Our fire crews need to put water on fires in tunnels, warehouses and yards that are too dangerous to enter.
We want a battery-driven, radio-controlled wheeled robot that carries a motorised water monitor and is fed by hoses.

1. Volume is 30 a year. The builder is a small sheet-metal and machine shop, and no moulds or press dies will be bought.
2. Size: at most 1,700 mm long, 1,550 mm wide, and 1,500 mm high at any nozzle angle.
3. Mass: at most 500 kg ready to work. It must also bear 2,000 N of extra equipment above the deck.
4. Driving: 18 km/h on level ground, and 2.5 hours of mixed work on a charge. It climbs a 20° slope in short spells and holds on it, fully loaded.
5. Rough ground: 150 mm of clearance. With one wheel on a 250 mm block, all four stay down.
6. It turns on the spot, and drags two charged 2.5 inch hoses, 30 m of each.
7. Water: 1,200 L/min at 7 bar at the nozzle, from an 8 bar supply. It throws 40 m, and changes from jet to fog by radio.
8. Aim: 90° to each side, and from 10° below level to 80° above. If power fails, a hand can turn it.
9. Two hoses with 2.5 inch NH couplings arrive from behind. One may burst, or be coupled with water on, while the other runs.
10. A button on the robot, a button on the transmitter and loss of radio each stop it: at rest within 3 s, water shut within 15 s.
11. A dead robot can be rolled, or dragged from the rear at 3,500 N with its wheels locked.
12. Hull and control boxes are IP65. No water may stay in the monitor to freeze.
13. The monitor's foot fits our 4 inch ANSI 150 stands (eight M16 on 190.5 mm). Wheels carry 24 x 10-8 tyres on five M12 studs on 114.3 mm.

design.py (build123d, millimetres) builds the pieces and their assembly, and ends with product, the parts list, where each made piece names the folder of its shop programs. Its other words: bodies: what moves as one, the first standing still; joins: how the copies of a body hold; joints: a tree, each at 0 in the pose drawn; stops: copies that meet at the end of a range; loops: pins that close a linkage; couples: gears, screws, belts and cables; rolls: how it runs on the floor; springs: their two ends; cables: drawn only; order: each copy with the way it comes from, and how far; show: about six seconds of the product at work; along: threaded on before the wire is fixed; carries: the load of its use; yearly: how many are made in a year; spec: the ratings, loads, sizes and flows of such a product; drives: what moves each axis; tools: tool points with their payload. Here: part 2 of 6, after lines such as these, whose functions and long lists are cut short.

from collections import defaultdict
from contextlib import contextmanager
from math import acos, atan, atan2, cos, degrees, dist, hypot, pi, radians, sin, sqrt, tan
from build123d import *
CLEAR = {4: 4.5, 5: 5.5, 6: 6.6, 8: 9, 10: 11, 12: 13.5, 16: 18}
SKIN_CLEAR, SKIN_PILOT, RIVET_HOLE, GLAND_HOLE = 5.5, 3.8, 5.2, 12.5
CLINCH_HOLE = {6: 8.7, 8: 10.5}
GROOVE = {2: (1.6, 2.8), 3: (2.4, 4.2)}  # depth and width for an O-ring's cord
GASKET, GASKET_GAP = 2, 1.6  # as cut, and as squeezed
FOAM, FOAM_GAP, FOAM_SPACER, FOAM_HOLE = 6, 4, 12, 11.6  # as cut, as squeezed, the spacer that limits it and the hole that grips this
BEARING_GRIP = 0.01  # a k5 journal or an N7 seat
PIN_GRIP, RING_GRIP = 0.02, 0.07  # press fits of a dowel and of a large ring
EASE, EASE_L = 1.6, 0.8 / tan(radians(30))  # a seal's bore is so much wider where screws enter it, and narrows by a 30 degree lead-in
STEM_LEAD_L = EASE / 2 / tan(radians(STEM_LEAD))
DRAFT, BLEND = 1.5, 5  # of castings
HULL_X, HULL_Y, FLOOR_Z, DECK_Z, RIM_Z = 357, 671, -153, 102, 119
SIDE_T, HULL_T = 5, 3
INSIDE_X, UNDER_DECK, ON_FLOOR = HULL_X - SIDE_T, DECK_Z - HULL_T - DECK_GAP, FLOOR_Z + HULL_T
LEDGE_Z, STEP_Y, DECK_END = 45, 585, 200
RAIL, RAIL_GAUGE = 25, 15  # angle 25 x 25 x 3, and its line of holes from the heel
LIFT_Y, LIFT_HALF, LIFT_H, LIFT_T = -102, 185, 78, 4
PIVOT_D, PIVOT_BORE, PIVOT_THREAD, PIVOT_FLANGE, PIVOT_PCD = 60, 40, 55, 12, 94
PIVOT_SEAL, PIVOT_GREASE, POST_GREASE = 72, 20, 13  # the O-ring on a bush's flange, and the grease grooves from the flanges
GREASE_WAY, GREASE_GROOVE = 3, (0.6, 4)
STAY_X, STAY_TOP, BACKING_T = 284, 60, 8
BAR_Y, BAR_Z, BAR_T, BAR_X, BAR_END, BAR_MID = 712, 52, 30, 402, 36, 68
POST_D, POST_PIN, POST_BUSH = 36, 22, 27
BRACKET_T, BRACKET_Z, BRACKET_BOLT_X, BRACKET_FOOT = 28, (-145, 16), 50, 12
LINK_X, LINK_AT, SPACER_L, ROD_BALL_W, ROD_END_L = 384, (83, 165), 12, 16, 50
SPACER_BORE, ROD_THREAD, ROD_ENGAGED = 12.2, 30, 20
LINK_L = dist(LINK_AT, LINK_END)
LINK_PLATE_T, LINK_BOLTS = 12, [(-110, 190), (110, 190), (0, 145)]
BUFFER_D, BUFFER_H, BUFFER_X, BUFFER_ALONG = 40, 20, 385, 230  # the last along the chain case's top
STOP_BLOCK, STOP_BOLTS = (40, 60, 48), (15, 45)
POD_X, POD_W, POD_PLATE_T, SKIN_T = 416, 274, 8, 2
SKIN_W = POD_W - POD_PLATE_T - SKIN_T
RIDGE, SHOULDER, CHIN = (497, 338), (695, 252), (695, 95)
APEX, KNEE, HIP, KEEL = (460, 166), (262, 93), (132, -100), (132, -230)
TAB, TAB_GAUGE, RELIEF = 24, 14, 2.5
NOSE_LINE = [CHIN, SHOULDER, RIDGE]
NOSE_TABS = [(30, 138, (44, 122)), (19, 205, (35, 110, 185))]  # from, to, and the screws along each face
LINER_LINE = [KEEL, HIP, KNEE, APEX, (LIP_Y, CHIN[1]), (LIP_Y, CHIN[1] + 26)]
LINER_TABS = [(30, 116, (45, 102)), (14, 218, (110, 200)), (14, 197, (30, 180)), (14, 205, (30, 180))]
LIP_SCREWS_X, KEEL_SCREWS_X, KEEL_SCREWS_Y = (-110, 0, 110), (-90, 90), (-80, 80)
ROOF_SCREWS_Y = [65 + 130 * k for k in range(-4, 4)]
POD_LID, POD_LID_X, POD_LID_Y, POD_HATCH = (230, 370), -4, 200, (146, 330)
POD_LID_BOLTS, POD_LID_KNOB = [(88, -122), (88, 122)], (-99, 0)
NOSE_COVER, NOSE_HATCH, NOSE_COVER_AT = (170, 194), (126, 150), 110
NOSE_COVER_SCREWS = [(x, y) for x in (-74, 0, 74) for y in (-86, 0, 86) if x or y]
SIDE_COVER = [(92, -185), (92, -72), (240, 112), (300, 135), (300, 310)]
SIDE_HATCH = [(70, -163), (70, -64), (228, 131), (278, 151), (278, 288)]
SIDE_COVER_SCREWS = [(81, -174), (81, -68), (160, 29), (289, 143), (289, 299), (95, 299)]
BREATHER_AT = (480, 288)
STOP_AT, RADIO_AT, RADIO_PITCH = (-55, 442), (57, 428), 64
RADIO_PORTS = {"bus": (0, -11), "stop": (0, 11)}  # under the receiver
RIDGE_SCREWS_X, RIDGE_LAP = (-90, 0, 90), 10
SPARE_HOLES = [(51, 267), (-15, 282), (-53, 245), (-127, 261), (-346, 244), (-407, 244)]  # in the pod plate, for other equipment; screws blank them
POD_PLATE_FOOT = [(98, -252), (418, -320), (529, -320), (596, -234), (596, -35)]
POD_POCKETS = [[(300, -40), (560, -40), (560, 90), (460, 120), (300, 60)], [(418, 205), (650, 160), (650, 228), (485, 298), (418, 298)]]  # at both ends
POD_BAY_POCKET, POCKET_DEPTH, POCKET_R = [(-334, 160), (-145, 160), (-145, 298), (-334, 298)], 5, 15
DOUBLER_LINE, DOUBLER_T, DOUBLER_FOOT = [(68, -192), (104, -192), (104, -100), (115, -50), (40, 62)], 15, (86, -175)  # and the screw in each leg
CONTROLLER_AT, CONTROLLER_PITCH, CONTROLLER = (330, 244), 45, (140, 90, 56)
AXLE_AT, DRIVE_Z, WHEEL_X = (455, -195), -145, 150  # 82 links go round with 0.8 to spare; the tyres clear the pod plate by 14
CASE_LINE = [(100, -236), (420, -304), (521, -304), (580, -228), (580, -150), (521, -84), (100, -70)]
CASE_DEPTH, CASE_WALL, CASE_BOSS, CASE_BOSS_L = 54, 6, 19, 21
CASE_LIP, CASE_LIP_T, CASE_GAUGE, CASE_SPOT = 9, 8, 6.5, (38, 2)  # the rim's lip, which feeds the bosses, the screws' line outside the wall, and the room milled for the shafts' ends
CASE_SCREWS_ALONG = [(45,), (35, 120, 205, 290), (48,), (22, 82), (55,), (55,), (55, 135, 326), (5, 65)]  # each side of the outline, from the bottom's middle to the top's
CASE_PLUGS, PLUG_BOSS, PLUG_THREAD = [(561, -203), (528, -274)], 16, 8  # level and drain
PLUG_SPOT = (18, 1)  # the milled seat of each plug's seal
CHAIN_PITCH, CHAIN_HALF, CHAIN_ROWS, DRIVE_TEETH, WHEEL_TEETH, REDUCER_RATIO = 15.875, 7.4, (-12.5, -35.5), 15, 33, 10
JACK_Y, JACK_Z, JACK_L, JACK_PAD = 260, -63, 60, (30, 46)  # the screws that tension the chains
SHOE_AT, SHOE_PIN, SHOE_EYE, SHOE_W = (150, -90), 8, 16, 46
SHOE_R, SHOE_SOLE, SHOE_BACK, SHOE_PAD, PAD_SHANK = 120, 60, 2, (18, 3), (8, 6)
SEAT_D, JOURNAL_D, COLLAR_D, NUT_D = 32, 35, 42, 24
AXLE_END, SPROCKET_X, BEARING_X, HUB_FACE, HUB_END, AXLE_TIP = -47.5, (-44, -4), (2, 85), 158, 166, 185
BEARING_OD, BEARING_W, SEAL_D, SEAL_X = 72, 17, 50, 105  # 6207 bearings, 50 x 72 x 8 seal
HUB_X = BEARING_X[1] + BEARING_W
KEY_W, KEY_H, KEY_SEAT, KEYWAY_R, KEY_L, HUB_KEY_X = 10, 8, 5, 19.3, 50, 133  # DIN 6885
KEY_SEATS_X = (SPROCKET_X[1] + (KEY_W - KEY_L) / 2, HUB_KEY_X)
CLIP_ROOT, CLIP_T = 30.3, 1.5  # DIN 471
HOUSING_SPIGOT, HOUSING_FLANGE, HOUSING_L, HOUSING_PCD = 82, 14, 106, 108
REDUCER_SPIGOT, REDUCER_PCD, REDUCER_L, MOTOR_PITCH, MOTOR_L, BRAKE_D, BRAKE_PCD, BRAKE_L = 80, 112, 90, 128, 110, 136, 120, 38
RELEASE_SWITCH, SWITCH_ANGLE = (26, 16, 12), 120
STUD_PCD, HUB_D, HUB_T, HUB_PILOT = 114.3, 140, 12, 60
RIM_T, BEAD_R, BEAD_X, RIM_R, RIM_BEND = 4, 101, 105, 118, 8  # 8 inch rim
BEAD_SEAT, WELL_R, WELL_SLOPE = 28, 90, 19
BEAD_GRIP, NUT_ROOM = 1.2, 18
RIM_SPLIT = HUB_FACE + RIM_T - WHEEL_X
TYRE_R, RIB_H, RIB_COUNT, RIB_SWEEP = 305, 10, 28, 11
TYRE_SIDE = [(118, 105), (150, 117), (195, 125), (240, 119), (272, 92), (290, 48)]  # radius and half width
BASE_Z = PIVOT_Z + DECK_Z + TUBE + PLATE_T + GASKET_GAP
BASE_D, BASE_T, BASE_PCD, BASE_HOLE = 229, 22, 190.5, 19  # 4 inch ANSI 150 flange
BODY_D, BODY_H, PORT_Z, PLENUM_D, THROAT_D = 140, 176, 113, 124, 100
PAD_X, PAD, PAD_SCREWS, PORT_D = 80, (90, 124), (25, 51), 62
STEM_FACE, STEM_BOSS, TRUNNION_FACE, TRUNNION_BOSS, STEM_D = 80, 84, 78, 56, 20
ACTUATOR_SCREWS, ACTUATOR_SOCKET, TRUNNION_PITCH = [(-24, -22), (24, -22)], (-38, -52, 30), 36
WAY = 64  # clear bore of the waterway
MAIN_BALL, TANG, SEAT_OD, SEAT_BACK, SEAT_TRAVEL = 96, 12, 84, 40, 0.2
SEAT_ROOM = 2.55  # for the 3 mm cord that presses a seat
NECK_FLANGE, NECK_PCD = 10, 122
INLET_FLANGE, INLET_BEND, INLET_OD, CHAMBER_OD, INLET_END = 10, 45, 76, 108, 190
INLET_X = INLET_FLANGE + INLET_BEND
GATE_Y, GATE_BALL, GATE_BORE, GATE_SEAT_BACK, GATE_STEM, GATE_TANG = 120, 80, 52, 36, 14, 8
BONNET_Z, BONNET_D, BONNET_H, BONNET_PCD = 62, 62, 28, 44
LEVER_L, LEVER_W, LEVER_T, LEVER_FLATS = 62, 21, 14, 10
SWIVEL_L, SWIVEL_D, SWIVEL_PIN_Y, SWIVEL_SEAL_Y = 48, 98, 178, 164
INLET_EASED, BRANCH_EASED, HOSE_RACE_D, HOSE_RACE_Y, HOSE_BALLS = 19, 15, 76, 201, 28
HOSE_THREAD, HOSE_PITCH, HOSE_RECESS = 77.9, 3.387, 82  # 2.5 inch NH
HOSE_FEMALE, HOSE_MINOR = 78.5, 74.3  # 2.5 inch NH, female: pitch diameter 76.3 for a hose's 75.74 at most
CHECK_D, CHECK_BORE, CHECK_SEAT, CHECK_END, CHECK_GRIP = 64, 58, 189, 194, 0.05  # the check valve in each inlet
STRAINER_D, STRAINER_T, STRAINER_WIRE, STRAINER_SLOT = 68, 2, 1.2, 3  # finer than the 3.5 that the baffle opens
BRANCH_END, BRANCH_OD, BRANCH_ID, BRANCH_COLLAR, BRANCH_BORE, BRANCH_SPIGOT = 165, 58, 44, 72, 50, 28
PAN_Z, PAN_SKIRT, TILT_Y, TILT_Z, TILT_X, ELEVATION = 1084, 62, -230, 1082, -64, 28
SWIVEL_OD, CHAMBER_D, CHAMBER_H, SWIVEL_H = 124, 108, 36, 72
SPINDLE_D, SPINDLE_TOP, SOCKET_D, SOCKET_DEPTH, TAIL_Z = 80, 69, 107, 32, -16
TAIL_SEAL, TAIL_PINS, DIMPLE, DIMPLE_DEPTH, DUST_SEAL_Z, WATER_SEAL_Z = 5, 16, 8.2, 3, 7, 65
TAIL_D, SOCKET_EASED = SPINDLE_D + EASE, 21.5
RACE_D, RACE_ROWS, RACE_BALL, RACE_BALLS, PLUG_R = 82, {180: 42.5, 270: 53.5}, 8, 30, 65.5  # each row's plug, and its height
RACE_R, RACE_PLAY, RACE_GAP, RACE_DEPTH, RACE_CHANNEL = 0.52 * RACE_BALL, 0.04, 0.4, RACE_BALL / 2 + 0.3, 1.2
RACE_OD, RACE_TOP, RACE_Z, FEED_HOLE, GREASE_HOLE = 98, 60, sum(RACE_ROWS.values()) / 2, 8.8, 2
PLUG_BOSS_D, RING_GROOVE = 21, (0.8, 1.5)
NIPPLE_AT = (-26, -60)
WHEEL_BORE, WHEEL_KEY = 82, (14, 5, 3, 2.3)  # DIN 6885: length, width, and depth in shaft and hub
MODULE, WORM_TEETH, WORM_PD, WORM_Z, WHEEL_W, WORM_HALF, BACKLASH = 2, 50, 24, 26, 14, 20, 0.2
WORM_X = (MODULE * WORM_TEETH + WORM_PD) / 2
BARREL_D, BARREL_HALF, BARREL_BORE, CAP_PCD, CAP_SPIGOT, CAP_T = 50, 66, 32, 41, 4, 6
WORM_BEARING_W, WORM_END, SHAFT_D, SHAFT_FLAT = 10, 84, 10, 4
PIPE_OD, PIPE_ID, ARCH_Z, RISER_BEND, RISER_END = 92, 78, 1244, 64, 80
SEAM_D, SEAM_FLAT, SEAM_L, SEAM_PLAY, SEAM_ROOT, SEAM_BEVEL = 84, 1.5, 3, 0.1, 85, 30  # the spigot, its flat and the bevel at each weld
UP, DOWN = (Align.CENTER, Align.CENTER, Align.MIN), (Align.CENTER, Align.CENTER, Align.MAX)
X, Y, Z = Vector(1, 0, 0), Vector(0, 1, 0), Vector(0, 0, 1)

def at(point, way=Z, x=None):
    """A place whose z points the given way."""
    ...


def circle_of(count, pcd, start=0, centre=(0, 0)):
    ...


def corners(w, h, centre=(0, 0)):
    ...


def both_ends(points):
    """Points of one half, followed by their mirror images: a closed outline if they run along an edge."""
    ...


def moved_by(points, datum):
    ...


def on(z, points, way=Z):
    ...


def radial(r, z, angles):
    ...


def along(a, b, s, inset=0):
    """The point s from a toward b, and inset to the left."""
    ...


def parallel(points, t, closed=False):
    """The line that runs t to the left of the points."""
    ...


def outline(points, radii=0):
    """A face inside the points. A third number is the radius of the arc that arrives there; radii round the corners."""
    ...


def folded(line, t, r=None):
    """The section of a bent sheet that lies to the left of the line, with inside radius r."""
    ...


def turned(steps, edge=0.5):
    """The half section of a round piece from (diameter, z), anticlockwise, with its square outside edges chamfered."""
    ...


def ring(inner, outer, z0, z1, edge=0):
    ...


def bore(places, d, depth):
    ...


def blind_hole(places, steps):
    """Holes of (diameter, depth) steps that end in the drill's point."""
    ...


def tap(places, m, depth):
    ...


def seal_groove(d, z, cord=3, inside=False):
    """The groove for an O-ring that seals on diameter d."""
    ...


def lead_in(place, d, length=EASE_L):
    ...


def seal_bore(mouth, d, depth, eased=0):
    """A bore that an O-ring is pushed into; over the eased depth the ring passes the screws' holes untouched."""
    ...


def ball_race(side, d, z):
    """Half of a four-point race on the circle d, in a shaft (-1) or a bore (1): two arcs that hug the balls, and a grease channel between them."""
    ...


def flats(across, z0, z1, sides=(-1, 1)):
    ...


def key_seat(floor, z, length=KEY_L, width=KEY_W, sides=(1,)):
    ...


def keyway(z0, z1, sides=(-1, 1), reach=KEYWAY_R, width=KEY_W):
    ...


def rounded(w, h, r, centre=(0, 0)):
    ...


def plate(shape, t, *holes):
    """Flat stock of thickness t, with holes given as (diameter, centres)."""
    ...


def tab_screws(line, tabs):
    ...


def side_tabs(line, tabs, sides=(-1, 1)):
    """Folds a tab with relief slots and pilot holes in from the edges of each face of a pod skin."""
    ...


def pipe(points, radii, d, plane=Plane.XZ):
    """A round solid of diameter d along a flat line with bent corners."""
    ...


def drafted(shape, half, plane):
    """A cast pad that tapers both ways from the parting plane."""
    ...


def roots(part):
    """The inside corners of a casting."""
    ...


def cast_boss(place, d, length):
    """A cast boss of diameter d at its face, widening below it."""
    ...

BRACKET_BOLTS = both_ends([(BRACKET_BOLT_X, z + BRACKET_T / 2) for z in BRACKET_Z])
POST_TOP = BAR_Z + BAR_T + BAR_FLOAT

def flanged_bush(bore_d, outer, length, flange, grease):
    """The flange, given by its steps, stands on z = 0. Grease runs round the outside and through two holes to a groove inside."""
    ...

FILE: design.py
def make_crossbar_bush():
    """An O-ring lies between its end and the post's washer; spent grease leaves below"""
    flange = [(44, 0), (44, BAR_Z - BRACKET_Z[1] - BRACKET_T)]
    return flanged_bush(POST_PIN, POST_BUSH + 0.04, POST_TOP - BAR_Z - GROOVE[2][0], flange, POST_GREASE)


def make_crossbar_post():
    """Also the towing point: a strap goes round it between its brackets."""
    pin, low, high = POST_PIN - 0.08, BRACKET_Z[0] + BRACKET_T, BRACKET_Z[1]
    with BuildPart() as post:
        revolve(turned([(0, BRACKET_Z[0] + 1), (pin, BRACKET_Z[0] + 1), (pin, low), (POST_D, low), (POST_D, high), (pin, high), (pin, POST_TOP), (0, POST_TOP)], 1))
        tap([at((0, 0, POST_TOP)), at((0, 0, BRACKET_Z[0] + 1), -Z)], 8, 16)
    return post.part


def make_post_bracket():
    back = HULL_Y - BAR_Y
    with BuildPart() as bracket:
        edge = [(BRACKET_BOLT_X + 15, back), (BRACKET_BOLT_X + 15, back + BRACKET_FOOT), (24, back + BRACKET_FOOT), (24, 24)]
        plate(outline(both_ends(edge), [0, 3, 10, 20, 20, 10, 3, 0]), BRACKET_T, (POST_PIN, [(0, 0)]))
        bore([at((s * BRACKET_BOLT_X, back + BRACKET_FOOT, BRACKET_T / 2), Y) for s in (-1, 1)], CLEAR[8], BRACKET_FOOT)
    return bracket.part


def make_post_backing():
    """Spreads the brackets' pull to the folds of the rear wall"""
    low, high = ON_FLOOR + 4, LEDGE_Z - HULL_T - 4
    with BuildPart() as backing:
        plate(rounded(2 * BRACKET_BOLT_X + 30, high - low, 4, (0, (low + high) / 2)), BACKING_T, (CLEAR[8], BRACKET_BOLTS))
    return backing.part


def make_stop_block():
    """Bolted to the hull's side; the buffer hangs under it"""
    w, h, length = STOP_BLOCK
    with BuildPart() as block:
        extrude(rounded(w, h, 0), length)
        tap(on(0, [(0, height - h / 2) for height in STOP_BOLTS], -Z), 8, 14)
        tap([at((0, -h / 2, BUFFER_X - HULL_X), -Y)], 8, 25)
    return block.part


def make_post_washer():
    with BuildPart() as washer:
        plate(outline([(20, 0, -20), (-20, 0, -20)]), LIFT_T, (CLEAR[8], [(0, 0)]))
    return washer.part


def make_link_rod():
    """Its ends are screwed on until the deck is level, and locked by jam nuts."""
    half = LINK_L / 2 - ROD_END_L + ROD_ENGAGED - ROD_THREAD
    with BuildPart() as rod:
        revolve(turned([(0, -half - ROD_THREAD), (12, -half - ROD_THREAD), (12, -half), (20, -half), (20, half), (12, half), (12, half + ROD_THREAD), (0, half + ROD_THREAD)], 1))
        for z in (-half - 3, half):
            revolve(ring(9.4, 13, z, z + 3), mode=Mode.SUBTRACT)
    return rod.part


def make_link_spacer():
    with BuildPart() as spacer:
        revolve(ring(SPACER_BORE, 17, 0, SPACER_L))
    return spacer.part


def make_link_plate():
    with BuildPart() as link_plate:
        plate(outline(both_ends([(30, 128), (135, 165), (135, 206)]), 10), LINK_PLATE_T, (CLEAR[8], LINK_BOLTS), (12, [LINK_AT]))
    return link_plate.part


# ---------------------------------------------------------------- pods

ROOF_SCREWS = [(y, RIDGE[1] - TAB_GAUGE) for y in ROOF_SCREWS_Y]
NOSE_SCREWS, LINER_SCREWS = tab_screws(NOSE_LINE, NOSE_TABS), tab_screws(LINER_LINE, LINER_TABS)
KEEL_Y = KEEL[0] - SKIN_T
KEEL_LINE = [(-KEEL_Y, KEEL[1] + 26), (-KEEL_Y, KEEL[1]), (KEEL_Y, KEEL[1]), (KEEL_Y, KEEL[1] + 26)]
KEEL_TABS = [(20, 2 * KEEL_Y - 20, [KEEL_Y + y for y in KEEL_SCREWS_Y])]
INNER_SCREWS = ROOF_SCREWS + both_ends(NOSE_SCREWS + LINER_SCREWS[2:])
OUTER_SCREWS = ROOF_SCREWS + both_ends(NOSE_SCREWS + LINER_SCREWS) + tab_screws(KEEL_LINE[1:], KEEL_TABS)
AXLES = both_ends([AXLE_AT])
SLOPE_NORMAL = Vector(0, *along(SHOULDER, RIDGE, 0, -1)) - Vector(0, *SHOULDER)
ON_SLOPE = at(Vector(0, *along(SHOULDER, RIDGE, NOSE_COVER_AT)) - Vector(0, *SHOULDER), SLOPE_NORMAL, X)
LID_HOLES = [*POD_LID_BOLTS, POD_LID_KNOB]
RIDGE_SCREWS = [(x, RIDGE[0] - TAB_GAUGE) for x in RIDGE_SCREWS_X]


def pitch_radius(teeth):
    return CHAIN_PITCH / 2 / sin(pi / teeth)


def chain_top(y):
    """The height of the chain's upper edge."""
    small, large = (pitch_radius(teeth) + CHAIN_HALF for teeth in (DRIVE_TEETH, WHEEL_TEETH))
    way = atan2(AXLE_AT[1] - DRIVE_Z, AXLE_AT[0]) + acos((small - large) / dist((0, DRIVE_Z), AXLE_AT))
    return DRIVE_Z + (small - y * cos(way)) / sin(way)


POD_SEATS = {PIVOT_D: [(0, 0)], REDUCER_SPIGOT: [(0, DRIVE_Z)], HOUSING_SPIGOT: AXLES}
POCKETS = [*POD_POCKETS, *([(-y, z) for y, z in pocket[::-1]] for pocket in POD_POCKETS), POD_BAY_POCKET]
CASE_HALF = [(0, CASE_LINE[0][1]), *CASE_LINE, (0, CASE_LINE[-1][1])]
CASE_SCREWS = [along(a, b, s, -CASE_GAUGE) for a, b, row in zip(CASE_HALF, CASE_HALF[1:], CASE_SCREWS_ALONG) for s in row]
DOUBLER_TIES, SHORT_CASE_SCREWS = both_ends(CASE_SCREWS[-2:]), both_ends(CASE_SCREWS[:-2])


def make_pod_plate():
    screws = circle_of(6, PIVOT_PCD) + circle_of(4, REDUCER_PCD, 0, (0, DRIVE_Z)) + LINK_BOLTS + both_ends([DOUBLER_FOOT])
    screws += [p for axle in AXLES for p in circle_of(6, HOUSING_PCD, 0, axle)]
    with BuildPart() as pod_plate:
        edge = both_ends([*POD_PLATE_FOOT, *NOSE_LINE])
        plate(outline(edge, 4), POD_PLATE_T, *POD_SEATS.items(), (CLEAR[12], both_ends([LINK_AT])), (CLEAR[8], screws), (SKIN_CLEAR, INNER_SCREWS))
        bore(on(POD_PLATE_T, circle_of(2, CONTROLLER_PITCH, 0, CONTROLLER_AT) + both_ends(CASE_SCREWS)), CLEAR[6], POD_PLATE_T)
        bore(on(POD_PLATE_T, SPARE_HOLES), 4, POD_PLATE_T)
        bore(on(POD_PLATE_T, both_ends([SHOE_AT])), SHOE_PIN - PIN_GRIP, POD_PLATE_T)
        for pocket in POCKETS:
            extrude(Plane.XY.offset(POD_PLATE_T) * outline(pocket, POCKET_R), POCKET_DEPTH, dir=-Z, mode=Mode.SUBTRACT)
    return pod_plate.part


def make_pivot_doubler():
    """Straddles the reducer, and carries the pod's camber and skid moments from the chain case to the pivot's flange.
    At 590 kg the pod plate then bears 140 MPa in a 3 g bump and 85 in a skid turn, and the doubler 80"""
    with BuildPart() as doubler:
        plate(outline(both_ends(DOUBLER_LINE), [0, 8, 40, 20, 30, 30, 20, 40, 8, 0]), DOUBLER_T, (PIVOT_BORE + 4, [(0, 0)]))
        with BuildSketch():
            SlotCenterPoint((0, DOUBLER_LINE[0][1]), (0, DRIVE_Z), 2 * DOUBLER_LINE[0][0])
        extrude(amount=DOUBLER_T, mode=Mode.SUBTRACT)
        for d, centres in ((CLEAR[8], circle_of(6, PIVOT_PCD)), (CLEAR[6], DOUBLER_TIES), (8, both_ends([DOUBLER_FOOT]))):
            bore(on(DOUBLER_T, centres), d, DOUBLER_T)
    return doubler.part


def make_pod_roof(radio=False):
    """The origin lies in the middle of the top face; each roof carries a stop button, and the right one the radio receiver."""
    half = SKIN_W / 2
    with BuildPart() as roof:
        extrude(Plane.XZ * folded([(half, -TAB), (half, 0), (-half, 0), (-half, -TAB)], SKIN_T), RIDGE[0] - 1, both=True)
        bore([at((s * half, y, -TAB_GAUGE), s * X) for s in (-1, 1) for y in ROOF_SCREWS_Y], SKIN_PILOT, SKIN_T)
        bore(on(0, [(x, s * y) for s in (-1, 1) for x, y in RIDGE_SCREWS]), SKIN_CLEAR, SKIN_T)
        for y in (-POD_LID_Y, POD_LID_Y):
            extrude(rounded(*POD_HATCH, 15, (POD_LID_X - 6, y)), -SKIN_T, mode=Mode.SUBTRACT)
            bore(on(0, moved_by(LID_HOLES, (-POD_LID_X, -y))), CLINCH_HOLE[6], SKIN_T)
        bore(on(0, [STOP_AT]), 22.3, SKIN_T)
        if radio:
            bore([Pos(*RADIO_AT) * p for p in on(0, RADIO_PORTS.values())], 16, SKIN_T)
            bore(on(0, circle_of(2, RADIO_PITCH, 0, RADIO_AT)), CLEAR[4], SKIN_T)
    return roof.part


def make_ridge_strip():
    """Laps the seam between roof and nose from below; the origin lies on the ridge"""
    line = moved_by([along(RIDGE, SHOULDER, RIDGE_LAP), RIDGE, (RIDGE[0] - TAB, RIDGE[1])], RIDGE)
    with BuildPart() as strip:
        extrude(Plane.YZ * folded(parallel(line, SKIN_T), SKIN_T), SKIN_W / 2 - 3 * SKIN_T, both=True)
        bore(on(-SKIN_T, moved_by(RIDGE_SCREWS, (0, RIDGE[0]))), SKIN_PILOT, SKIN_T)
    return strip.part


def make_pod_nose():
    """The origin lies on the edge between slope and face."""
    line = moved_by(NOSE_LINE, SHOULDER)
    with BuildPart() as nose:
        extrude(Plane.YZ * folded(line, SKIN_T), SKIN_W / 2, both=True)
        side_tabs(line, NOSE_TABS)
        extrude(Plane(ON_SLOPE) * rounded(*NOSE_HATCH, 10), -SKIN_T, mode=Mode.SUBTRACT)
        bore([ON_SLOPE * p for p in on(0, NOSE_COVER_SCREWS)], SKIN_PILOT, SKIN_T)
        bore([at((x, 0, line[0][1] + RAIL_GAUGE), Y) for x in LIP_SCREWS_X], SKIN_CLEAR, SKIN_T)
    return nose.part


def make_nose_cover():
    with BuildPart() as cover:
        plate(rounded(*NOSE_COVER, 5), SKIN_T, (SKIN_CLEAR, NOSE_COVER_SCREWS))
    return cover.part


def make_wheel_liner():
    """The origin lies on the axle."""
    line = moved_by(LINER_LINE, AXLE_AT)
    with BuildPart() as liner:
        extrude(Plane.YZ * folded(line, SKIN_T), SKIN_W / 2, both=True)
        side_tabs(line, LINER_TABS)
        bore([at((x, line[4][0], line[4][1] + RAIL_GAUGE), Y) for x in LIP_SCREWS_X], SKIN_PILOT, SKIN_T)
        bore([at((x, line[0][0], line[0][1] + RAIL_GAUGE), Y) for x in KEEL_SCREWS_X], SKIN_CLEAR, SKIN_T)
    return liner.part


def make_keel_floor():
    line = moved_by(KEEL_LINE, (0, KEEL[1]))
    with BuildPart() as keel:
        extrude(Plane.YZ * folded(line, SKIN_T), SKIN_W / 2, both=True)
        side_tabs(line[1:], KEEL_TABS, [1])
        bore([at((x, s * KEEL_Y, RAIL_GAUGE), s * Y) for s in (-1, 1) for x in KEEL_SCREWS_X], SKIN_PILOT, SKIN_T)
    return keel.part


def make_side_panel():
    with BuildPart() as panel:
        edge = both_ends([KEEL, HIP, KNEE, APEX, *NOSE_LINE])
        plate(outline(edge, 3), SKIN_T, (SKIN_CLEAR, OUTER_SCREWS), (SKIN_PILOT, both_ends(SIDE_COVER_SCREWS)), (20.3, [BREATHER_AT]))
        extrude(outline(both_ends(SIDE_HATCH), 10), SKIN_T, mode=Mode.SUBTRACT)
    return panel.part


def make_side_cover():
    with BuildPart() as cover:
        plate(outline(both_ends(SIDE_COVER), 5), SKIN_T, (SKIN_CLEAR, both_ends(SIDE_COVER_SCREWS)))
    return cover.part


def make_pod_lid():
    with BuildPart() as lid:
        plate(rounded(*POD_LID, 16), SKIN_T, (CLEAR[6], LID_HOLES))
    return lid.part


def make_pod_lid_gasket():
    with BuildPart() as gasket:
        plate(rounded(POD_LID[0] - 2, POD_LID[1] - 2, 15), FOAM, (FOAM_HOLE, LID_HOLES))
        extrude(rounded(*POD_HATCH, 15, (-6, 0)), FOAM, mode=Mode.SUBTRACT)
    return gasket.part


# ---------------------------------------------------------------- wheel drive

CASE_EDGE = moved_by(both_ends(CASE_LINE), (0, DRIVE_Z))
CASE_BOSSES = moved_by(both_ends(CASE_SCREWS), (0, DRIVE_Z))
CASE_PLUG_HOLES, PLUG_SEAT = moved_by(both_ends(CASE_PLUGS), (0, DRIVE_Z)), PLUG_SPOT[1] - CASE_DEPTH
JACKS = [(end * JACK_Y, JACK_Z - DRIVE_Z, row) for end, row in zip((1, -1), CHAIN_ROWS)]
CASE_SLOPE = tan(radians(DRAFT))
SHAFT_ENDS = [(0, 0), *moved_by(AXLES, (0, DRIVE_Z))]
ON_SWITCH = Rot(0, 0, SWITCH_ANGLE) * Pos(BRAKE_D / 2 + 10, 0, BRAKE_L)
RIM_BOLTS = circle_of(5, STUD_PCD, 36)  # between the studs; they hold the halves together when the wheel is off
TYRE_VALVE, VALVE_HOLE = radial(WELL_R, 32, [20])[0], 11.5  # TR13
SHOE_ARM, SHOE_PAD_Z = JACK_Y - SHOE_AT[0], (SHOE_W + CHAIN_ROWS[0] - CHAIN_ROWS[1]) / 2


def case_section(inset, z):
    return Plane.XY.offset(z) * outline(parallel(CASE_EDGE, inset, True), 22 - inset)


def case_outside(stock=0):
    """A drafted tray that opens toward +z, with its rim at z = stock."""
    with BuildPart() as case:
        loft([case_section(-z * CASE_SLOPE, z) for z in (-CASE_DEPTH, stock)], ruled=True)
        fillet(case.edges().group_by(Axis.Z)[0], 4)
        loft([case_section(-CASE_LIP - z * CASE_SLOPE, z) for z in (-CASE_LIP_T, stock)], ruled=True)
        with Locations(*on(stock, CASE_BOSSES)):
            Cone(CASE_BOSS / 2 - CASE_BOSS_L * CASE_SLOPE, CASE_BOSS / 2 + stock * CASE_SLOPE, CASE_BOSS_L + stock, align=DOWN)
        for x, y, _ in JACKS:
            extrude(Plane.XY.offset(stock) * rounded(JACK_PAD[0], 20, 3, (x, y - 6.5)), JACK_PAD[1] + stock, dir=-Z, taper=DRAFT)
    return case.part


def case_room(stock=0):
    floor = CASE_WALL - CASE_DEPTH
    with BuildPart() as room:
        loft([case_section(CASE_WALL - z * CASE_SLOPE, z) for z in (floor, stock)], ruled=True)
        fillet(room.edges().group_by(Axis.Z)[0], 3)
        with Locations(*on(PLUG_SEAT, CASE_PLUG_HOLES)):
            Cone(PLUG_BOSS / 2 + 1, PLUG_BOSS / 2, PLUG_THREAD, align=UP, mode=Mode.SUBTRACT)
    return room.part


def make_chain_case():
    """An oil bath. Its rim seats metal to metal on an O-ring, and its bosses stand outside, clear of a slack chain.

    The doubler and the flanges of reducer and axle housings, which close the pod plate behind it, are bedded on sealant."""
    with BuildPart() as case:
        add(case_outside())
        add(case_room(), mode=Mode.SUBTRACT)
        tap(on(0, CASE_BOSSES), 6, 14)
        depth, width = GROOVE[3]
        extrude(case_section(-width / 2, 0) - case_section(width / 2, 0), depth, dir=-Z, mode=Mode.SUBTRACT)
        bore(on(CASE_WALL - CASE_DEPTH, SHAFT_ENDS), *CASE_SPOT)
        bore(on(-CASE_DEPTH, CASE_PLUG_HOLES, -Z), *PLUG_SPOT)
        bore(on(PLUG_SEAT, CASE_PLUG_HOLES, -Z), 10, PLUG_THREAD)
        with Locations(*[(x, y + 5, 0) for x, y, _ in JACKS]):
            Box(JACK_PAD[0] + 10, 10, 2 * CASE_DEPTH, mode=Mode.SUBTRACT)
        bore([at(jack, Y) for jack in JACKS], 10, 25)
    return case.part


def make_case_seal():
    path = case_section(0, 0).wire()
    with BuildPart() as seal:
        add(Solid.sweep(Face(Wire.make_circle(1.5, Plane(path @ 0, z_dir=path % 0))), path))
    return seal.part


def make_chain_shoe():
    """A blade that swings on a pin at the origin, between pod plate and case. Its screw presses it up to 30 into the upper run;
    the screw is run in finger tight, backed off two turns and locked"""
    half, eye = SHOE_SOLE / 2, SHOE_EYE / 2
    heel = chain_top(JACK_Y) - SHOE_AT[1] + SHOE_R - sqrt(SHOE_R**2 - half**2)
    edge = [(0, eye), (0, -eye, -eye), (SHOE_ARM - half, heel), (SHOE_ARM + half, heel, -SHOE_R), (SHOE_ARM + half, SHOE_BACK), (SHOE_ARM - half, SHOE_BACK)]
    with BuildPart() as shoe:
        plate(outline(edge, [0, 0, 20, 3, 3, 20]), SHOE_W, (SHOE_PIN + 0.2, [(0, 0)]))
        blind_hole([at((SHOE_ARM, SHOE_BACK, SHOE_PAD_Z), Y)], [(PAD_SHANK[0], PAD_SHANK[1] + 1)])
    return shoe.part


def make_shoe_pad():
    """Spreads the screw's push over the acetal"""
    (head, t), (d, length) = SHOE_PAD, PAD_SHANK
    with BuildPart() as pad:
        revolve(turned([(0, -length), (d + 0.1, -length), (d + 0.1, 0), (head, 0), (head, t), (0, t)]))
    return pad.part


def make_axle():
    """Its z is the pod's x; two keys each for sprocket and hub, M24 x 1.5 at the tip"""
    seat, journal, (inner, outer) = SEAT_D - 0.02, JOURNAL_D + BEARING_GRIP, BEARING_X
    steps = [(seat, AXLE_END, SPROCKET_X[1] + 1), (journal, SPROCKET_X[1] + 1, inner + BEARING_W), (COLLAR_D, inner + BEARING_W, outer), (journal, outer, HUB_X - 1), (seat, HUB_X - 1, HUB_END - 2), (NUT_D, HUB_END - 2, AXLE_TIP)]
    with BuildPart() as axle:
        revolve(turned([(0, AXLE_END), *((d, z) for d, *ends in steps for z in ends), (0, AXLE_TIP)]))
        revolve(ring(CLIP_ROOT, SEAT_D + 1, SPROCKET_X[0] - CLIP_T - 0.1, SPROCKET_X[0]), mode=Mode.SUBTRACT)
        revolve(ring(NUT_D - 2.4, NUT_D + 1, HUB_END - 2, HUB_END + 1), mode=Mode.SUBTRACT)
        for z in KEY_SEATS_X:
            key_seat(SEAT_D / 2 - KEY_SEAT, z, sides=(-1, 1))
    return axle.part


def make_axle_housing():
    spigot, end, low, high = HOUSING_SPIGOT - 0.08, 1 - POD_PLATE_T, BEARING_X[0] + BEARING_W - POD_PLATE_T, BEARING_X[1] - POD_PLATE_T
    with BuildPart() as housing:
        outside = [(spigot, end), (spigot, 0), (HOUSING_PCD + 20, 0), (HOUSING_PCD + 20, HOUSING_FLANGE), (94, HOUSING_FLANGE), (86, HOUSING_FLANGE + 12), (86, HOUSING_L)]
        seat = BEARING_OD - BEARING_GRIP
        inside = [(seat, HOUSING_L), (seat, high), (65, high), (65, low), (seat, low), (seat, end)]
        revolve(turned(outside + inside, 0.8))
        bore(on(0, circle_of(6, HOUSING_PCD), -Z), 8, HOUSING_FLANGE)
    return housing.part


def make_axle_spacer():
    with BuildPart() as spacer:
        revolve(ring(JOURNAL_D + 0.1, 44, 0, BEARING_X[0] - SPROCKET_X[1]))
    return spacer.part


def make_wheel_hub():
    """The wheel bears on z = 0; five M12 bolts, screwed in from behind, are its studs on 114.3."""
    back, nose = HUB_X - HUB_FACE, HUB_END - HUB_FACE
    with BuildPart() as hub:
        outside = [(44, back), (44, back + 2), (SEAL_D, back + 3), (SEAL_D, back + 14), (58, back + 14), (58, -HUB_T - 6), (70, -HUB_T), (HUB_D, -HUB_T), (HUB_D, 0), (HUB_PILOT, 0), (HUB_PILOT, nose)]
        revolve(turned([(SEAT_D, back), *outside, (SEAT_D, nose)]))
        keyway(back, nose)
        bore(on(0, circle_of(5, STUD_PCD)), 12, HUB_T)
        bore(on(0, RIM_BOLTS), NUT_ROOM, HUB_T)
    return hub.part


def rim_line(depth):
    """The face of a rim half that the tyre sees, from the web outward."""
    seat = depth - BEAD_SEAT
    return [(HUB_PILOT / 2 + 0.5, 0), (WELL_R, 0), (WELL_R, seat - WELL_SLOPE), (BEAD_R, seat), (BEAD_R, depth), (RIM_R - 3, depth), (RIM_R + 1, depth + 4)]


def make_rim_half(depth, valve=False):
    """The 400 N m of a skid turn at 590 kg bend the two webs to 75 MPa beside the washers."""
    with BuildPart() as half:
        revolve(Plane.XZ * folded(rim_line(depth), RIM_T, RIM_BEND))
        bore(on(RIM_T, circle_of(5, STUD_PCD)), CLEAR[12], RIM_T)
        bore(on(RIM_T, RIM_BOLTS), CLEAR[8], RIM_T)
        if valve:
            bore([TYRE_VALVE], VALVE_HOLE, RIM_T + 3)
    return half.part


def make_outer_rim():
    return make_rim_half(BEAD_X - RIM_SPLIT, valve=True)


def make_inner_rim():
    return make_rim_half(BEAD_X + RIM_SPLIT)


def make_tyre():
    """A balloon carcass with chevron paddles that run out down the sidewalls."""
    crown, bead = TYRE_R - RIB_H, BEAD_R - BEAD_GRIP
    skin = [*((r, -w) for r, w in TYRE_SIDE), (crown, 0), *TYRE_SIDE[::-1]]
    lining = parallel(skin, 9)[1:-1]
    with BuildSketch(Plane.XZ) as section:
        with BuildLine():
            tread = Spline(*skin)
            Spline(*lining)
            for s, end in ((-1, lining[0]), (1, lining[-1])):
                Polyline((TYRE_SIDE[0][0], s * BEAD_X), (BEAD_R + RIM_BEND, s * BEAD_X), (bead, s * (BEAD_X - RIM_BEND)), (bead, s * (BEAD_X - 18)), (BEAD_R + 16, s * (BEAD_X - 14)), end)
        make_face()
    paddle = []
    for k in range(-8, 9):
        place, tangent = tread.position_at(0.5 + k * 0.04), tread.tangent_at(0.5 + k * 0.04)
        out, fade = Vector(tangent.Y, 0, -tangent.X), min(1, (8.6 - abs(k)) / 3)
        root, turn = Vector(place.X, 0, place.Y), RIB_SWEEP * (1 - cos(min(abs(k) / 4.5, 1) ** 0.7 * pi)) / 2
        points = [root + out * h + Y * w for h, w in ((-3, -9), (RIB_H * fade, -3.5), (RIB_H * fade, 3.5), (-3, 9))]
        paddle.append(Wire.make_polygon(points).rotate(Axis.Z, -turn))
    with BuildPart() as tyre:
        revolve(Rot(0, 0, 5) * section.sketch)
        with PolarLocations(0, RIB_COUNT):
            add(Solid.make_loft(paddle))
        for place in tread.positions([0.03, 0.13, 0.5, 0.87, 0.97]):  # rings on the sidewalls, and the mould's seam
            revolve(Rot(0, 0, 5) * Plane.XZ.from_local_coords(rounded(3, 3, 0, (place.X, place.Y))))
    return tyre.part


# ---------------------------------------------------------------- main valve and inlets

PAD_HOLES = corners(2 * PAD_SCREWS[0], 2 * PAD_SCREWS[1])
STEM_COLLAR, STEM_SEAL, STEM_TIP, STEM_DRIVE = 4, 68, 39, 18

NECK_H = PAN_Z + TAIL_Z + SOCKET_DEPTH - BASE_Z - BODY_H
NECK_SPIGOT, NECK_SEAL, SEAT_T = 32, -12, 13
GATE_SEAT_Y, GATE_SEAT_T, GATE_TIP, GATE_SEAL = GATE_Y - GATE_SEAT_BACK, 12, 31, 52
LEVER_Z = BONNET_Z + BONNET_H + 0.5
BONNET_SCREWS = circle_of(2, BONNET_PCD, -45)
SWIVEL_PINS, BRANCH_PINS, BRANCH_PIN_Y = (90, 210, 330), (90, 270), 9 - BRANCH_END
HOSE_SEAT, TAIL_DIMPLE, CAP_LUG_Z = INLET_END + SWIVEL_L - 28.7, 6, 7
LUG_FLATS, LUG_FLAT_L = HOSE_RACE_D + 2 * (RACE_DEPTH + 6), 21  # a lug's screw reaches 6 below its washer, to the race's floor
TAIL_ANGLES = (45, 135, 225, 315)


def socket_pins(r, z):
    bore(radial(r, z, TAIL_ANGLES), 8, r - SPINDLE_D / 2 + 2)


def tail_steps(z):
    """The diameters of a tail that ends at z, each with its two ends."""
    step = z + SOCKET_DEPTH - SOCKET_EASED + 0.5
    return [(SPINDLE_D - 0.08, z, step), (TAIL_D - 0.08, step, z + SOCKET_DEPTH + 0.5)]


def tail_seats(z):
    """Seal groove and the dimples for four set screws on a tail that ends at z."""
    seal_groove(SPINDLE_D, z + TAIL_SEAL)
    blind_hole(radial(TAIL_D / 2, z + TAIL_PINS, TAIL_ANGLES), [(DIMPLE, DIMPLE_DEPTH)])


def valve_body_outside():
    with BuildPart() as body:
        revolve(ring(0, BASE_D, 0, BASE_T + 5))
        roof = both_ends([(BASE_D / 2, 0), (BASE_D / 2, BASE_T + 1)])
        extrude(Plane.YZ * outline([*roof[:2], (0, BASE_T + 4), *roof[2:]]), BASE_D, both=True, mode=Mode.INTERSECT)  # draft both ways from the parting
        revolve(turned([(0, BASE_T), (BODY_D + 18, BASE_T), (BODY_D, BASE_T + 14, 16), (BODY_D, BODY_H), (0, BODY_H)], 0))
        drafted(rounded(2 * PAD_X + 6, PAD[1], 4, (0, PORT_Z)), PAD[0] / 2, Plane.XZ)
        cast_boss(at((0, -STEM_FACE, PORT_Z), -Y), STEM_BOSS, 40)
        cast_boss(at((0, TRUNNION_FACE, PORT_Z), Y), TRUNNION_BOSS, 30)
        fillet(roots(body.part).filter_by(GeomType.BSPLINE).filter_by(lambda edge: edge.is_closed), BLEND)
    return body.part


def valve_body_passage(stock=0):
    with BuildPart() as core:
        throat = THROAT_D - 2 * stock
        revolve(turned([(0, 0), (PLENUM_D - 10, 0), (PLENUM_D - 10, 26), (PLENUM_D, 38), (PLENUM_D, BODY_H - 34), (throat, BODY_H - 22), (throat, BODY_H), (0, BODY_H)], 0))
        with Locations(at((0, 0, PORT_Z), X)):
            Cylinder(PORT_D / 2, 2 * PAD_X + 10)
    return core.part


def make_valve_body():
    """A plenum with a port on each side; the ball under the neck opens and shuts the way up."""
    pads = [Plane((s * PAD_X, 0, PORT_Z), Y, s * X) for s in (-1, 1)]
    stem, trunnion = Plane((0, -STEM_FACE, PORT_Z), X, -Y), Plane((0, TRUNNION_FACE, PORT_Z), X, Y)
    with BuildPart() as body:
        add(valve_body_outside())
        add(valve_body_passage(2.5), mode=Mode.SUBTRACT)
        seal_bore(at((0, 0, BODY_H)), THROAT_D, NECK_SPIGOT)
        for pad in pads:
            extrude(pad * rounded(PAD[0] + 10, PAD[1] + 10, 0), 5, mode=Mode.SUBTRACT)
            tap([pad.location * p for p in on(0, PAD_HOLES)], 8, 12)
        bore(on(BASE_T + 6, circle_of(8, BASE_PCD)), 26, 6)
        bore(on(BASE_T, circle_of(8, BASE_PCD)), BASE_HOLE, BASE_T)
        tap(on(BODY_H, circle_of(6, NECK_PCD, 30)), 8, 12)
        bore([stem.location, trunnion.location], STEM_D, 25)
        bore([stem.location], STEM_D + 8, STEM_COLLAR)
        for mouth in (stem.offset(-STEM_COLLAR), trunnion):
            lead_in(mouth.location, STEM_D, STEM_LEAD_L)
        tap([stem.location * p for p in on(0, ACTUATOR_SCREWS)], 6, 10)
        tap([trunnion.location * p for p in on(0, circle_of(2, TRUNNION_PITCH))], 5, 9)
    return body.part


def make_base_gasket():
    with BuildPart() as gasket:
        revolve(ring(PLENUM_D - 10, BASE_D, 0, GASKET))
        bore(on(GASKET, circle_of(8, BASE_PCD)), BASE_HOLE, GASKET)
    return gasket.part


def make_port_gasket():
    with BuildPart() as gasket:
        plate(rounded(PAD[0] - 6, PAD[1] - 4, 4), GASKET, (PORT_D, [(0, 0)]), (CLEAR[8], PAD_HOLES))
    return gasket.part


def valve_ball(d, bore_d, tang, floor):
    """A ball bored along z, with a slot for the stem's tang on the -y side."""
    rim = sqrt(d * d - (bore_d + 4) ** 2) / 2
    with BuildPart() as ball:
        revolve(turned([(bore_d, -rim), (bore_d + 4, -rim), (bore_d + 4, rim, -d / 2), (bore_d, rim)], 0))
        with BuildSketch(Plane.XZ.offset(floor)):
            SlotOverall(3 * tang, tang)
        extrude(amount=d / 2 - floor, mode=Mode.SUBTRACT)
    return ball.part


def make_main_ball():
    with BuildPart() as ball:
        add(valve_ball(MAIN_BALL, WAY, TANG, STEM_TIP - 0.5))
        blind_hole([at((0, MAIN_BALL / 2, 0), Y)], [(12, 10)])
    return ball.part


def ball_seat(ball_d, bore_d, back, t):
    """An O-ring in the rebate at its back presses it from the shoulder, z = 0, onto the ball, whose centre lies at z = back."""
    r, depth, width = ball_d / 2 + 0.02, SEAT_ROOM, GROOVE[3][1]
    rebate = [(bore_d, SEAT_TRAVEL), (SEAT_OD - 2 * width, SEAT_TRAVEL), (SEAT_OD - 2 * width, depth), (SEAT_OD - 0.1, depth)]
    lip = back - sqrt(r * r - (bore_d / 2) ** 2)
    with BuildPart() as seat:
        revolve(turned([*rebate, (SEAT_OD - 0.1, t), (2 * sqrt(r * r - (back - t) ** 2), t), (bore_d, lip, r)]))
    return seat.part


def make_main_seat():
    return ball_seat(MAIN_BALL, WAY, SEAT_BACK, SEAT_T)


def make_main_stem():
    """Its z runs out from the ball's centre"""
    d, collar, end = STEM_D - 0.06, STEM_FACE - STEM_COLLAR, STEM_FACE + STEM_DRIVE
    with BuildPart() as stem:
        revolve(turned([(0, STEM_TIP), (d, STEM_TIP), (d, collar), (STEM_D + 7, collar), (STEM_D + 7, STEM_FACE - 0.1), (d, STEM_FACE - 0.1), (d, end), (0, end)]))
        seal_groove(STEM_D, STEM_SEAL, 2)
        flats(TANG - 0.1, STEM_TIP, MAIN_BALL / 2 + 1)
        flats(TANG - 0.1, STEM_FACE + 2, end)
    return stem.part


def make_trunnion():
    d, shoulder = STEM_D - 0.06, MAIN_BALL / 2 + 0.1
    with BuildPart() as trunnion:
        revolve(turned([(0, STEM_TIP), (11.9, STEM_TIP), (11.9, shoulder), (d, shoulder), (d, TRUNNION_FACE), (48, TRUNNION_FACE), (48, TRUNNION_FACE + CAP_T), (0, TRUNNION_FACE + CAP_T)]))
        seal_groove(STEM_D, STEM_SEAL, 2)
        bore(on(TRUNNION_FACE + CAP_T, circle_of(2, TRUNNION_PITCH)), CLEAR[5], CAP_T)
    return trunnion.part


def make_neck():
    """Holds the seat on the ball, and the pan spindle in its socket, so high that the nozzle passes over a rocked pod at 10 degrees down."""
    spigot, seat, floor = THROAT_D - 0.06, PORT_Z + SEAT_BACK - BODY_H, NECK_H - SOCKET_DEPTH
    with BuildPart() as neck:
        outside = [(spigot, -NECK_SPIGOT), (spigot, 0), (BODY_D, 0), (BODY_D, NECK_FLANGE), (SOCKET_D, NECK_FLANGE), (SOCKET_D, NECK_H - 2), (SOCKET_D - 4, NECK_H)]
        inside = [(WAY, NECK_H), (WAY, seat), (SEAT_OD, seat), (SEAT_OD, -NECK_SPIGOT)]
        revolve(turned(outside + inside, 1))
        seal_bore(at((0, 0, NECK_H)), SPINDLE_D, SOCKET_DEPTH, SOCKET_EASED)
        seal_groove(THROAT_D, NECK_SEAL)
        bore(on(NECK_FLANGE, circle_of(6, NECK_PCD, 30)), CLEAR[8], NECK_FLANGE)
        socket_pins(SOCKET_D / 2, floor + TAIL_PINS)
    return neck.part


def inlet_axis(hand):
    """Along the straight part of an inlet, z toward the rear."""
    return at((hand * INLET_X, 0, 0), Y, X)


def inlet_outside(hand):
    with BuildPart() as body:
        drafted(outline([(hand * x, y) for x, y in ((-3, -PAD[0] / 2), (INLET_FLANGE + 3, -PAD[0] / 2), (INLET_FLANGE + 3, PAD[0] / 2), (-3, PAD[0] / 2))[::hand]], 3), PAD[1] / 2, Plane.XY)
        add(pipe([(hand * 4, 0), (hand * INLET_X, 0), (hand * INLET_X, 60)], [INLET_BEND], INLET_OD, Plane.XY))
        with BuildPart(mode=Mode.PRIVATE) as chamber:
            revolve(turned([(0, 52), (INLET_OD - 6, 52), (CHAMBER_OD, 96, -62), (CHAMBER_OD, 148), (CHAMBER_OD - 5, 156), (CHAMBER_OD - 5, INLET_END), (0, INLET_END)], 0))
            if hand < 0:
                revolve(turned([(0, -BRANCH_END), (BRANCH_COLLAR, -BRANCH_END), (BRANCH_COLLAR, 30 - BRANCH_END), (BRANCH_OD, 44 - BRANCH_END), (BRANCH_OD, 54), (0, 54)], 0))
        add(inlet_axis(hand) * chamber.part)
        cast_boss(at((hand * INLET_X, GATE_Y, BONNET_Z)), BONNET_D, 30)
        fillet(roots(body.part).filter_by_position(Axis.Y, GATE_Y - BONNET_D, INLET_END), 3)
    return body.part


def inlet_passage(hand, stock=2.5):
    with BuildPart() as core:
        add(pipe([(-hand * 5, 0), (hand * INLET_X, 0), (hand * INLET_X, 56)], [INLET_BEND], PORT_D, Plane.XY))
        with BuildPart(mode=Mode.PRIVATE) as chamber:
            wide = SEAT_OD - 2 * stock
            revolve(turned([(0, 56), (PORT_D, 56), (GATE_BORE, 72), (GATE_BORE, GATE_SEAT_Y + stock), (wide, GATE_SEAT_Y + stock + 1), (wide, INLET_END), (0, INLET_END)], 0))
            if hand < 0:
                revolve(ring(0, BRANCH_ID, -BRANCH_END, 57))
        add(inlet_axis(hand) * chamber.part)
    return core.part


def make_inlet_body(hand):
    """An elbow with a ball valve, the origin on its flange; the right one has a branch toward the front."""
    flange, axis, top = Plane((0, 0, 0), Y, hand * X), inlet_axis(hand), Pos(hand * INLET_X, GATE_Y, BONNET_Z)
    with BuildPart() as body:
        add(inlet_outside(hand))
        add(inlet_passage(hand), mode=Mode.SUBTRACT)
        extrude(flange * rounded(PAD[0] + 10, PAD[1] + 10, 0), -5, mode=Mode.SUBTRACT)
        bore([flange.location * p for p in on(INLET_FLANGE + 5, PAD_HOLES)], 15, 5)
        bore([flange.location * p for p in on(INLET_FLANGE, PAD_HOLES)], CLEAR[8], INLET_FLANGE)
        seal_bore(axis * Pos(0, 0, INLET_END), SEAT_OD, INLET_END - GATE_SEAT_Y, INLET_EASED)
        bore([axis * p for p in radial(CHAMBER_OD / 2, SWIVEL_PIN_Y, SWIVEL_PINS)], 8, 15)
        bore([top], GATE_STEM, 25)
        lead_in(top, GATE_STEM, STEM_LEAD_L)
        tap([top * p for p in on(0, BONNET_SCREWS)], 6, 10)
        if hand < 0:
            seal_bore(axis * at((0, 0, -BRANCH_END), -Z), BRANCH_BORE, BRANCH_SPIGOT + 1, BRANCH_EASED)
            bore([axis * p for p in radial(BRANCH_COLLAR / 2 + 1, BRANCH_PIN_Y, BRANCH_PINS)], 8, 15)
    return body.part


def make_gate_ball():
    return valve_ball(GATE_BALL, GATE_BORE, GATE_TANG, GATE_TIP - 0.5)


def make_gate_seat():
    return ball_seat(GATE_BALL, GATE_BORE, GATE_SEAT_BACK, GATE_SEAT_T)


def make_gate_stem(milled=True):
    """Its z runs up from the ball's centre"""
    d, end = GATE_STEM - 0.05, LEVER_Z + LEVER_T - 0.5
    with BuildPart() as stem:
        revolve(turned([(0, GATE_TIP), (d, GATE_TIP), (d, BONNET_Z), (20, BONNET_Z), (20, BONNET_Z + STEM_COLLAR - 0.1), (d, BONNET_Z + STEM_COLLAR - 0.1), (d, end), (0, end)]))
        seal_groove(GATE_STEM, GATE_SEAL, 2)
        if milled:
            flats(GATE_TANG - 0.1, GATE_TIP, GATE_BALL / 2 + 1)
            with Locations(Rot(0, 0, 90)):
                flats(LEVER_FLATS - 0.1, LEVER_Z, end)
        tap([at((0, 0, end))], 6, 12)
    return stem.part


def make_bonnet():
    with BuildPart() as bonnet:
        revolve(turned([(21, 0), (BONNET_D, 0), (BONNET_D, BONNET_H - 3), (BONNET_D - 6, BONNET_H), (GATE_STEM, BONNET_H), (GATE_STEM, STEM_COLLAR), (21, STEM_COLLAR)]))
        bore(on(BONNET_H, BONNET_SCREWS), CLEAR[6], BONNET_H)
    return bonnet.part


def make_gate_lever():
    """Closes an inlet that is out of use; with water on, the clappers shut a slack or burst line and the main valve shuts the jet.
    It stops against the heads of the bonnet's screws."""
    with BuildPart() as lever:
        extrude(rounded(LEVER_W, LEVER_L + 13, 8, (0, (LEVER_L - 13) / 2)), LEVER_T)
        with BuildSketch():
            SlotOverall(GATE_STEM + 4, LEVER_FLATS, rotation=90)
        extrude(amount=LEVER_T, mode=Mode.SUBTRACT)
    return lever.part


def make_inlet_tail():
    """Fixed in the inlet: its back holds the gate's seat and the check valve, its nose carries the swivel's race and seats strainer and hose gasket.
    Its z is the inlet's y"""
    d, back, step = SEAT_OD - 0.08, GATE_Y + GATE_SEAT_BACK, INLET_END - INLET_EASED + 0.5
    steps = [(d, back, step), (d + EASE, step, INLET_END), (HOSE_RACE_D - RACE_GAP, INLET_END, HOSE_SEAT)]
    recess, throat = HOSE_SEAT - STRAINER_T, GATE_BORE + 2
    inside = [(STRAINER_D, HOSE_SEAT), (STRAINER_D, recess), (CHECK_BORE, recess), (throat, CHECK_END + 4), (throat, CHECK_END), (CHECK_D, CHECK_END), (CHECK_D, back)]
    with BuildPart() as tail:
        revolve(turned([*((d, z) for d, *ends in steps for z in ends), *inside]))
        seal_groove(SEAT_OD, SWIVEL_SEAL_Y)
        ball_race(-1, HOSE_RACE_D, HOSE_RACE_Y)
        blind_hole(radial((SEAT_OD + EASE) / 2, SWIVEL_PIN_Y, SWIVEL_PINS), [(DIMPLE, TAIL_DIMPLE)])
    return tail.part


def make_hose_swivel():
    """Turns on a full row of balls, which go in by the holes of its two lugs; female 2.5 inch NH. Its z is the inlet's y."""
    d, face = HOSE_RACE_D + RACE_GAP, INLET_END + 0.5
    end = face + SWIVEL_L
    with BuildPart() as swivel:
        outside = [(d + 1, face), (SWIVEL_D, face), (SWIVEL_D, end - 6), (SWIVEL_D - 6, end)]
        inside = [(HOSE_FEMALE, end), (HOSE_FEMALE, end - 24), (HOSE_RECESS, end - 24), (HOSE_RECESS, HOSE_SEAT - 1), (d, HOSE_SEAT - 1), (d, face + 0.5)]
        revolve(turned(outside + inside, 0))
        ball_race(1, HOSE_RACE_D, HOSE_RACE_Y)
        flats(LUG_FLATS, face, face + LUG_FLAT_L)
        bore(radial(SWIVEL_D / 2, HOSE_RACE_Y, (0, 180)), 10, 13)
    return swivel.part


def make_branch_cap():
    d, step = BRANCH_BORE - 0.06, 0.5 - BRANCH_EASED
    with BuildPart() as cap:
        spigot = [(d, -BRANCH_SPIGOT), (d, step), (d + EASE, step), (d + EASE, 0)]
        revolve(turned([(0, -BRANCH_SPIGOT), *spigot, (BRANCH_COLLAR + 4, 0), (BRANCH_COLLAR + 4, 14), (64, 18), (64, 36), (20, 36), (20, 44), (0, 44)], 1))
        seal_groove(BRANCH_BORE, 7 - BRANCH_SPIGOT)
        blind_hole(radial((BRANCH_BORE + EASE) / 2, -BRANCH_END - BRANCH_PIN_Y, BRANCH_PINS), [(DIMPLE, 5 + EASE / 2)])
        tap(radial(BRANCH_COLLAR / 2 + 2, CAP_LUG_Z, (0, 180)), 8, 10.5)
    return cap.part


# ---------------------------------------------------------------- pan and tilt swivels

BARREL_ENDS = [at((WORM_X, s * BARREL_HALF, WORM_Z), s * Y, X) for s in (-1, 1)]
CAP_SCREWS = circle_of(4, CAP_PCD, 45)
WORM_SHOULDER = BARREL_HALF - CAP_SPIGOT - WORM_BEARING_W
RACE_PLUGS = [radial(PLUG_R, z, [angle])[0] for angle, z in RACE_ROWS.items()]
NIPPLES = [at((*NIPPLE_AT, RACE_Z), -Y), at((WORM_X + BARREL_D / 2 + 2, 0, WORM_Z), X)]  # for the races and for the worm
BEVEL_W = (PIPE_OD + 1 - SEAM_ROOT) / 2
BEVEL_L = BEVEL_W * tan(radians(SEAM_BEVEL))
WHEEL_Z = (TAIL_Z + SOCKET_DEPTH + 0.5, WORM_Z - WHEEL_W / 2, WORM_Z + WHEEL_W / 2)  # the hub's end, and the teeth
WHEEL_KEY_AT = (WHEEL_BORE / 2 - WHEEL_KEY[2], WORM_Z - 1)


def seam_outline(play=0):
    """The spigot that centres and backs a weld of the waterway; its flat sets the turn."""
    r = (SEAM_D - play) / 2
    chord = sqrt(r * r - (r - SEAM_FLAT) ** 2)
    return outline([(-chord, r - SEAM_FLAT), (0, -r, -r), (chord, r - SEAM_FLAT, -r)])


def weld_end(seam, spigot):
    """Bevels a pipe's end, and gives it the spigot or the recess; the seam's z points into the recess. The weld is dressed flush."""
    way, plane = -1 if spigot else 1, Plane(seam)
    bevel = Plane.XZ * outline([(SEAM_ROOT / 2, 0), (SEAM_ROOT / 2 + 2 * BEVEL_W, 0), (SEAM_ROOT / 2 + BEVEL_W, way * BEVEL_L)])
    revolve(seam * bevel, Axis(plane.origin, plane.z_dir), mode=Mode.SUBTRACT)
    if spigot:
        extrude(plane * seam_outline(SEAM_PLAY), SEAM_L, dir=plane.z_dir)
        bore([seam * Pos(0, 0, SEAM_L)], PIPE_ID, SEAM_L)
    else:
        extrude(plane * seam_outline(), SEAM_L + 2 * SEAM_PLAY, dir=plane.z_dir, mode=Mode.SUBTRACT)


def housing_outside(skirt):
    foot = [(SWIVEL_OD - 4, -skirt), (SWIVEL_OD + 4, 12 - skirt), (SWIVEL_OD + 4, -12), (SWIVEL_OD, -2)] if skirt else [(SWIVEL_OD, 0)]
    with BuildPart() as housing:
        revolve(turned([(0, -skirt), *foot, (SWIVEL_OD, CHAMBER_H), (110, 59, -45), (102, 65), (PIPE_OD, 69), (PIPE_OD, SWIVEL_H), (0, SWIVEL_H)], 0))
        for end in BARREL_ENDS:
            cast_boss(end, BARREL_D - 2, BARREL_HALF)
        cast_boss(NIPPLES[0], 13, 18)
        drafted(rounded(12, 16, 3, (NIPPLES[1].position.X - 6, WORM_Z)), 8, Plane.XZ)
        for plug in RACE_PLUGS:
            cast_boss(plug, PLUG_BOSS_D, 20)
    return housing.part


def make_swivel_housing(skirt=0, stock=0):
    """Gear chamber, worm barrel, and the seats of race and seal, which are bored after welding; the pan housing has a skirt that hangs over the neck."""
    d, seat = SPINDLE_D - 2 * stock, RACE_OD - 2 * stock
    with BuildPart() as housing:
        add(housing_outside(skirt))
        chamber = [(CHAMBER_D + 2, -skirt), (CHAMBER_D, 1 - skirt), (CHAMBER_D, CHAMBER_H), (RACE_OD + 1, CHAMBER_H), (seat, CHAMBER_H + 0.5 + stock), (seat, RACE_TOP)]
        throat = [(SPINDLE_D + EASE, RACE_TOP), (d, RACE_TOP + EASE_L * (1 + 2 * stock / EASE)), (d, SPINDLE_TOP + 0.5), (PIPE_ID, SPINDLE_TOP + 0.5), (PIPE_ID, SWIVEL_H)]
        revolve(turned([(0, -skirt), *chamber, *throat, (0, SWIVEL_H)], 0), mode=Mode.SUBTRACT)
        weld_end(Pos(0, 0, SWIVEL_H), spigot=True)
        seal_groove(SOCKET_D, DUST_SEAL_Z, inside=True)
        bore(BARREL_ENDS[:1], BARREL_BORE, 2 * BARREL_HALF)
        tap([end * p for end in BARREL_ENDS for p in on(0, CAP_SCREWS)], 4, 12)
        bore(RACE_PLUGS, 12, PLUG_R - RACE_OD / 2 + 1)  # the balls go in here; the plugs' heads seat on the milled bosses
        tap(NIPPLES[:1], 6, 8)
        bore(NIPPLES[:1], GREASE_WAY, 22)
        bore(NIPPLES[1:], 6, 12)
    return housing.part


def make_race_ring():
    """The outer races, pressed into the welded housing at any turn: a groove takes the grease round it, and the feed holes are then drilled
    through both. The points of the two plugs pin it"""
    depth, width = RING_GROOVE
    with BuildPart() as race:
        revolve(ring(RACE_D + RACE_GAP, RACE_OD + RING_GRIP, CHAMBER_H, RACE_TOP, 0.5))
        revolve(ring(RACE_OD - 2 * depth, RACE_OD + 2, RACE_Z - width / 2, RACE_Z + width / 2), mode=Mode.SUBTRACT)
        for z in RACE_ROWS.values():
            ball_race(1, RACE_D, z)
        bore(RACE_PLUGS, FEED_HOLE, PLUG_R - RACE_D / 2 + 1)
        bore(radial(PLUG_R, RACE_Z, [-degrees(acos(2 * NIPPLE_AT[0] / RACE_OD))]), GREASE_HOLE, PLUG_R - RACE_D / 2)
    return race.part
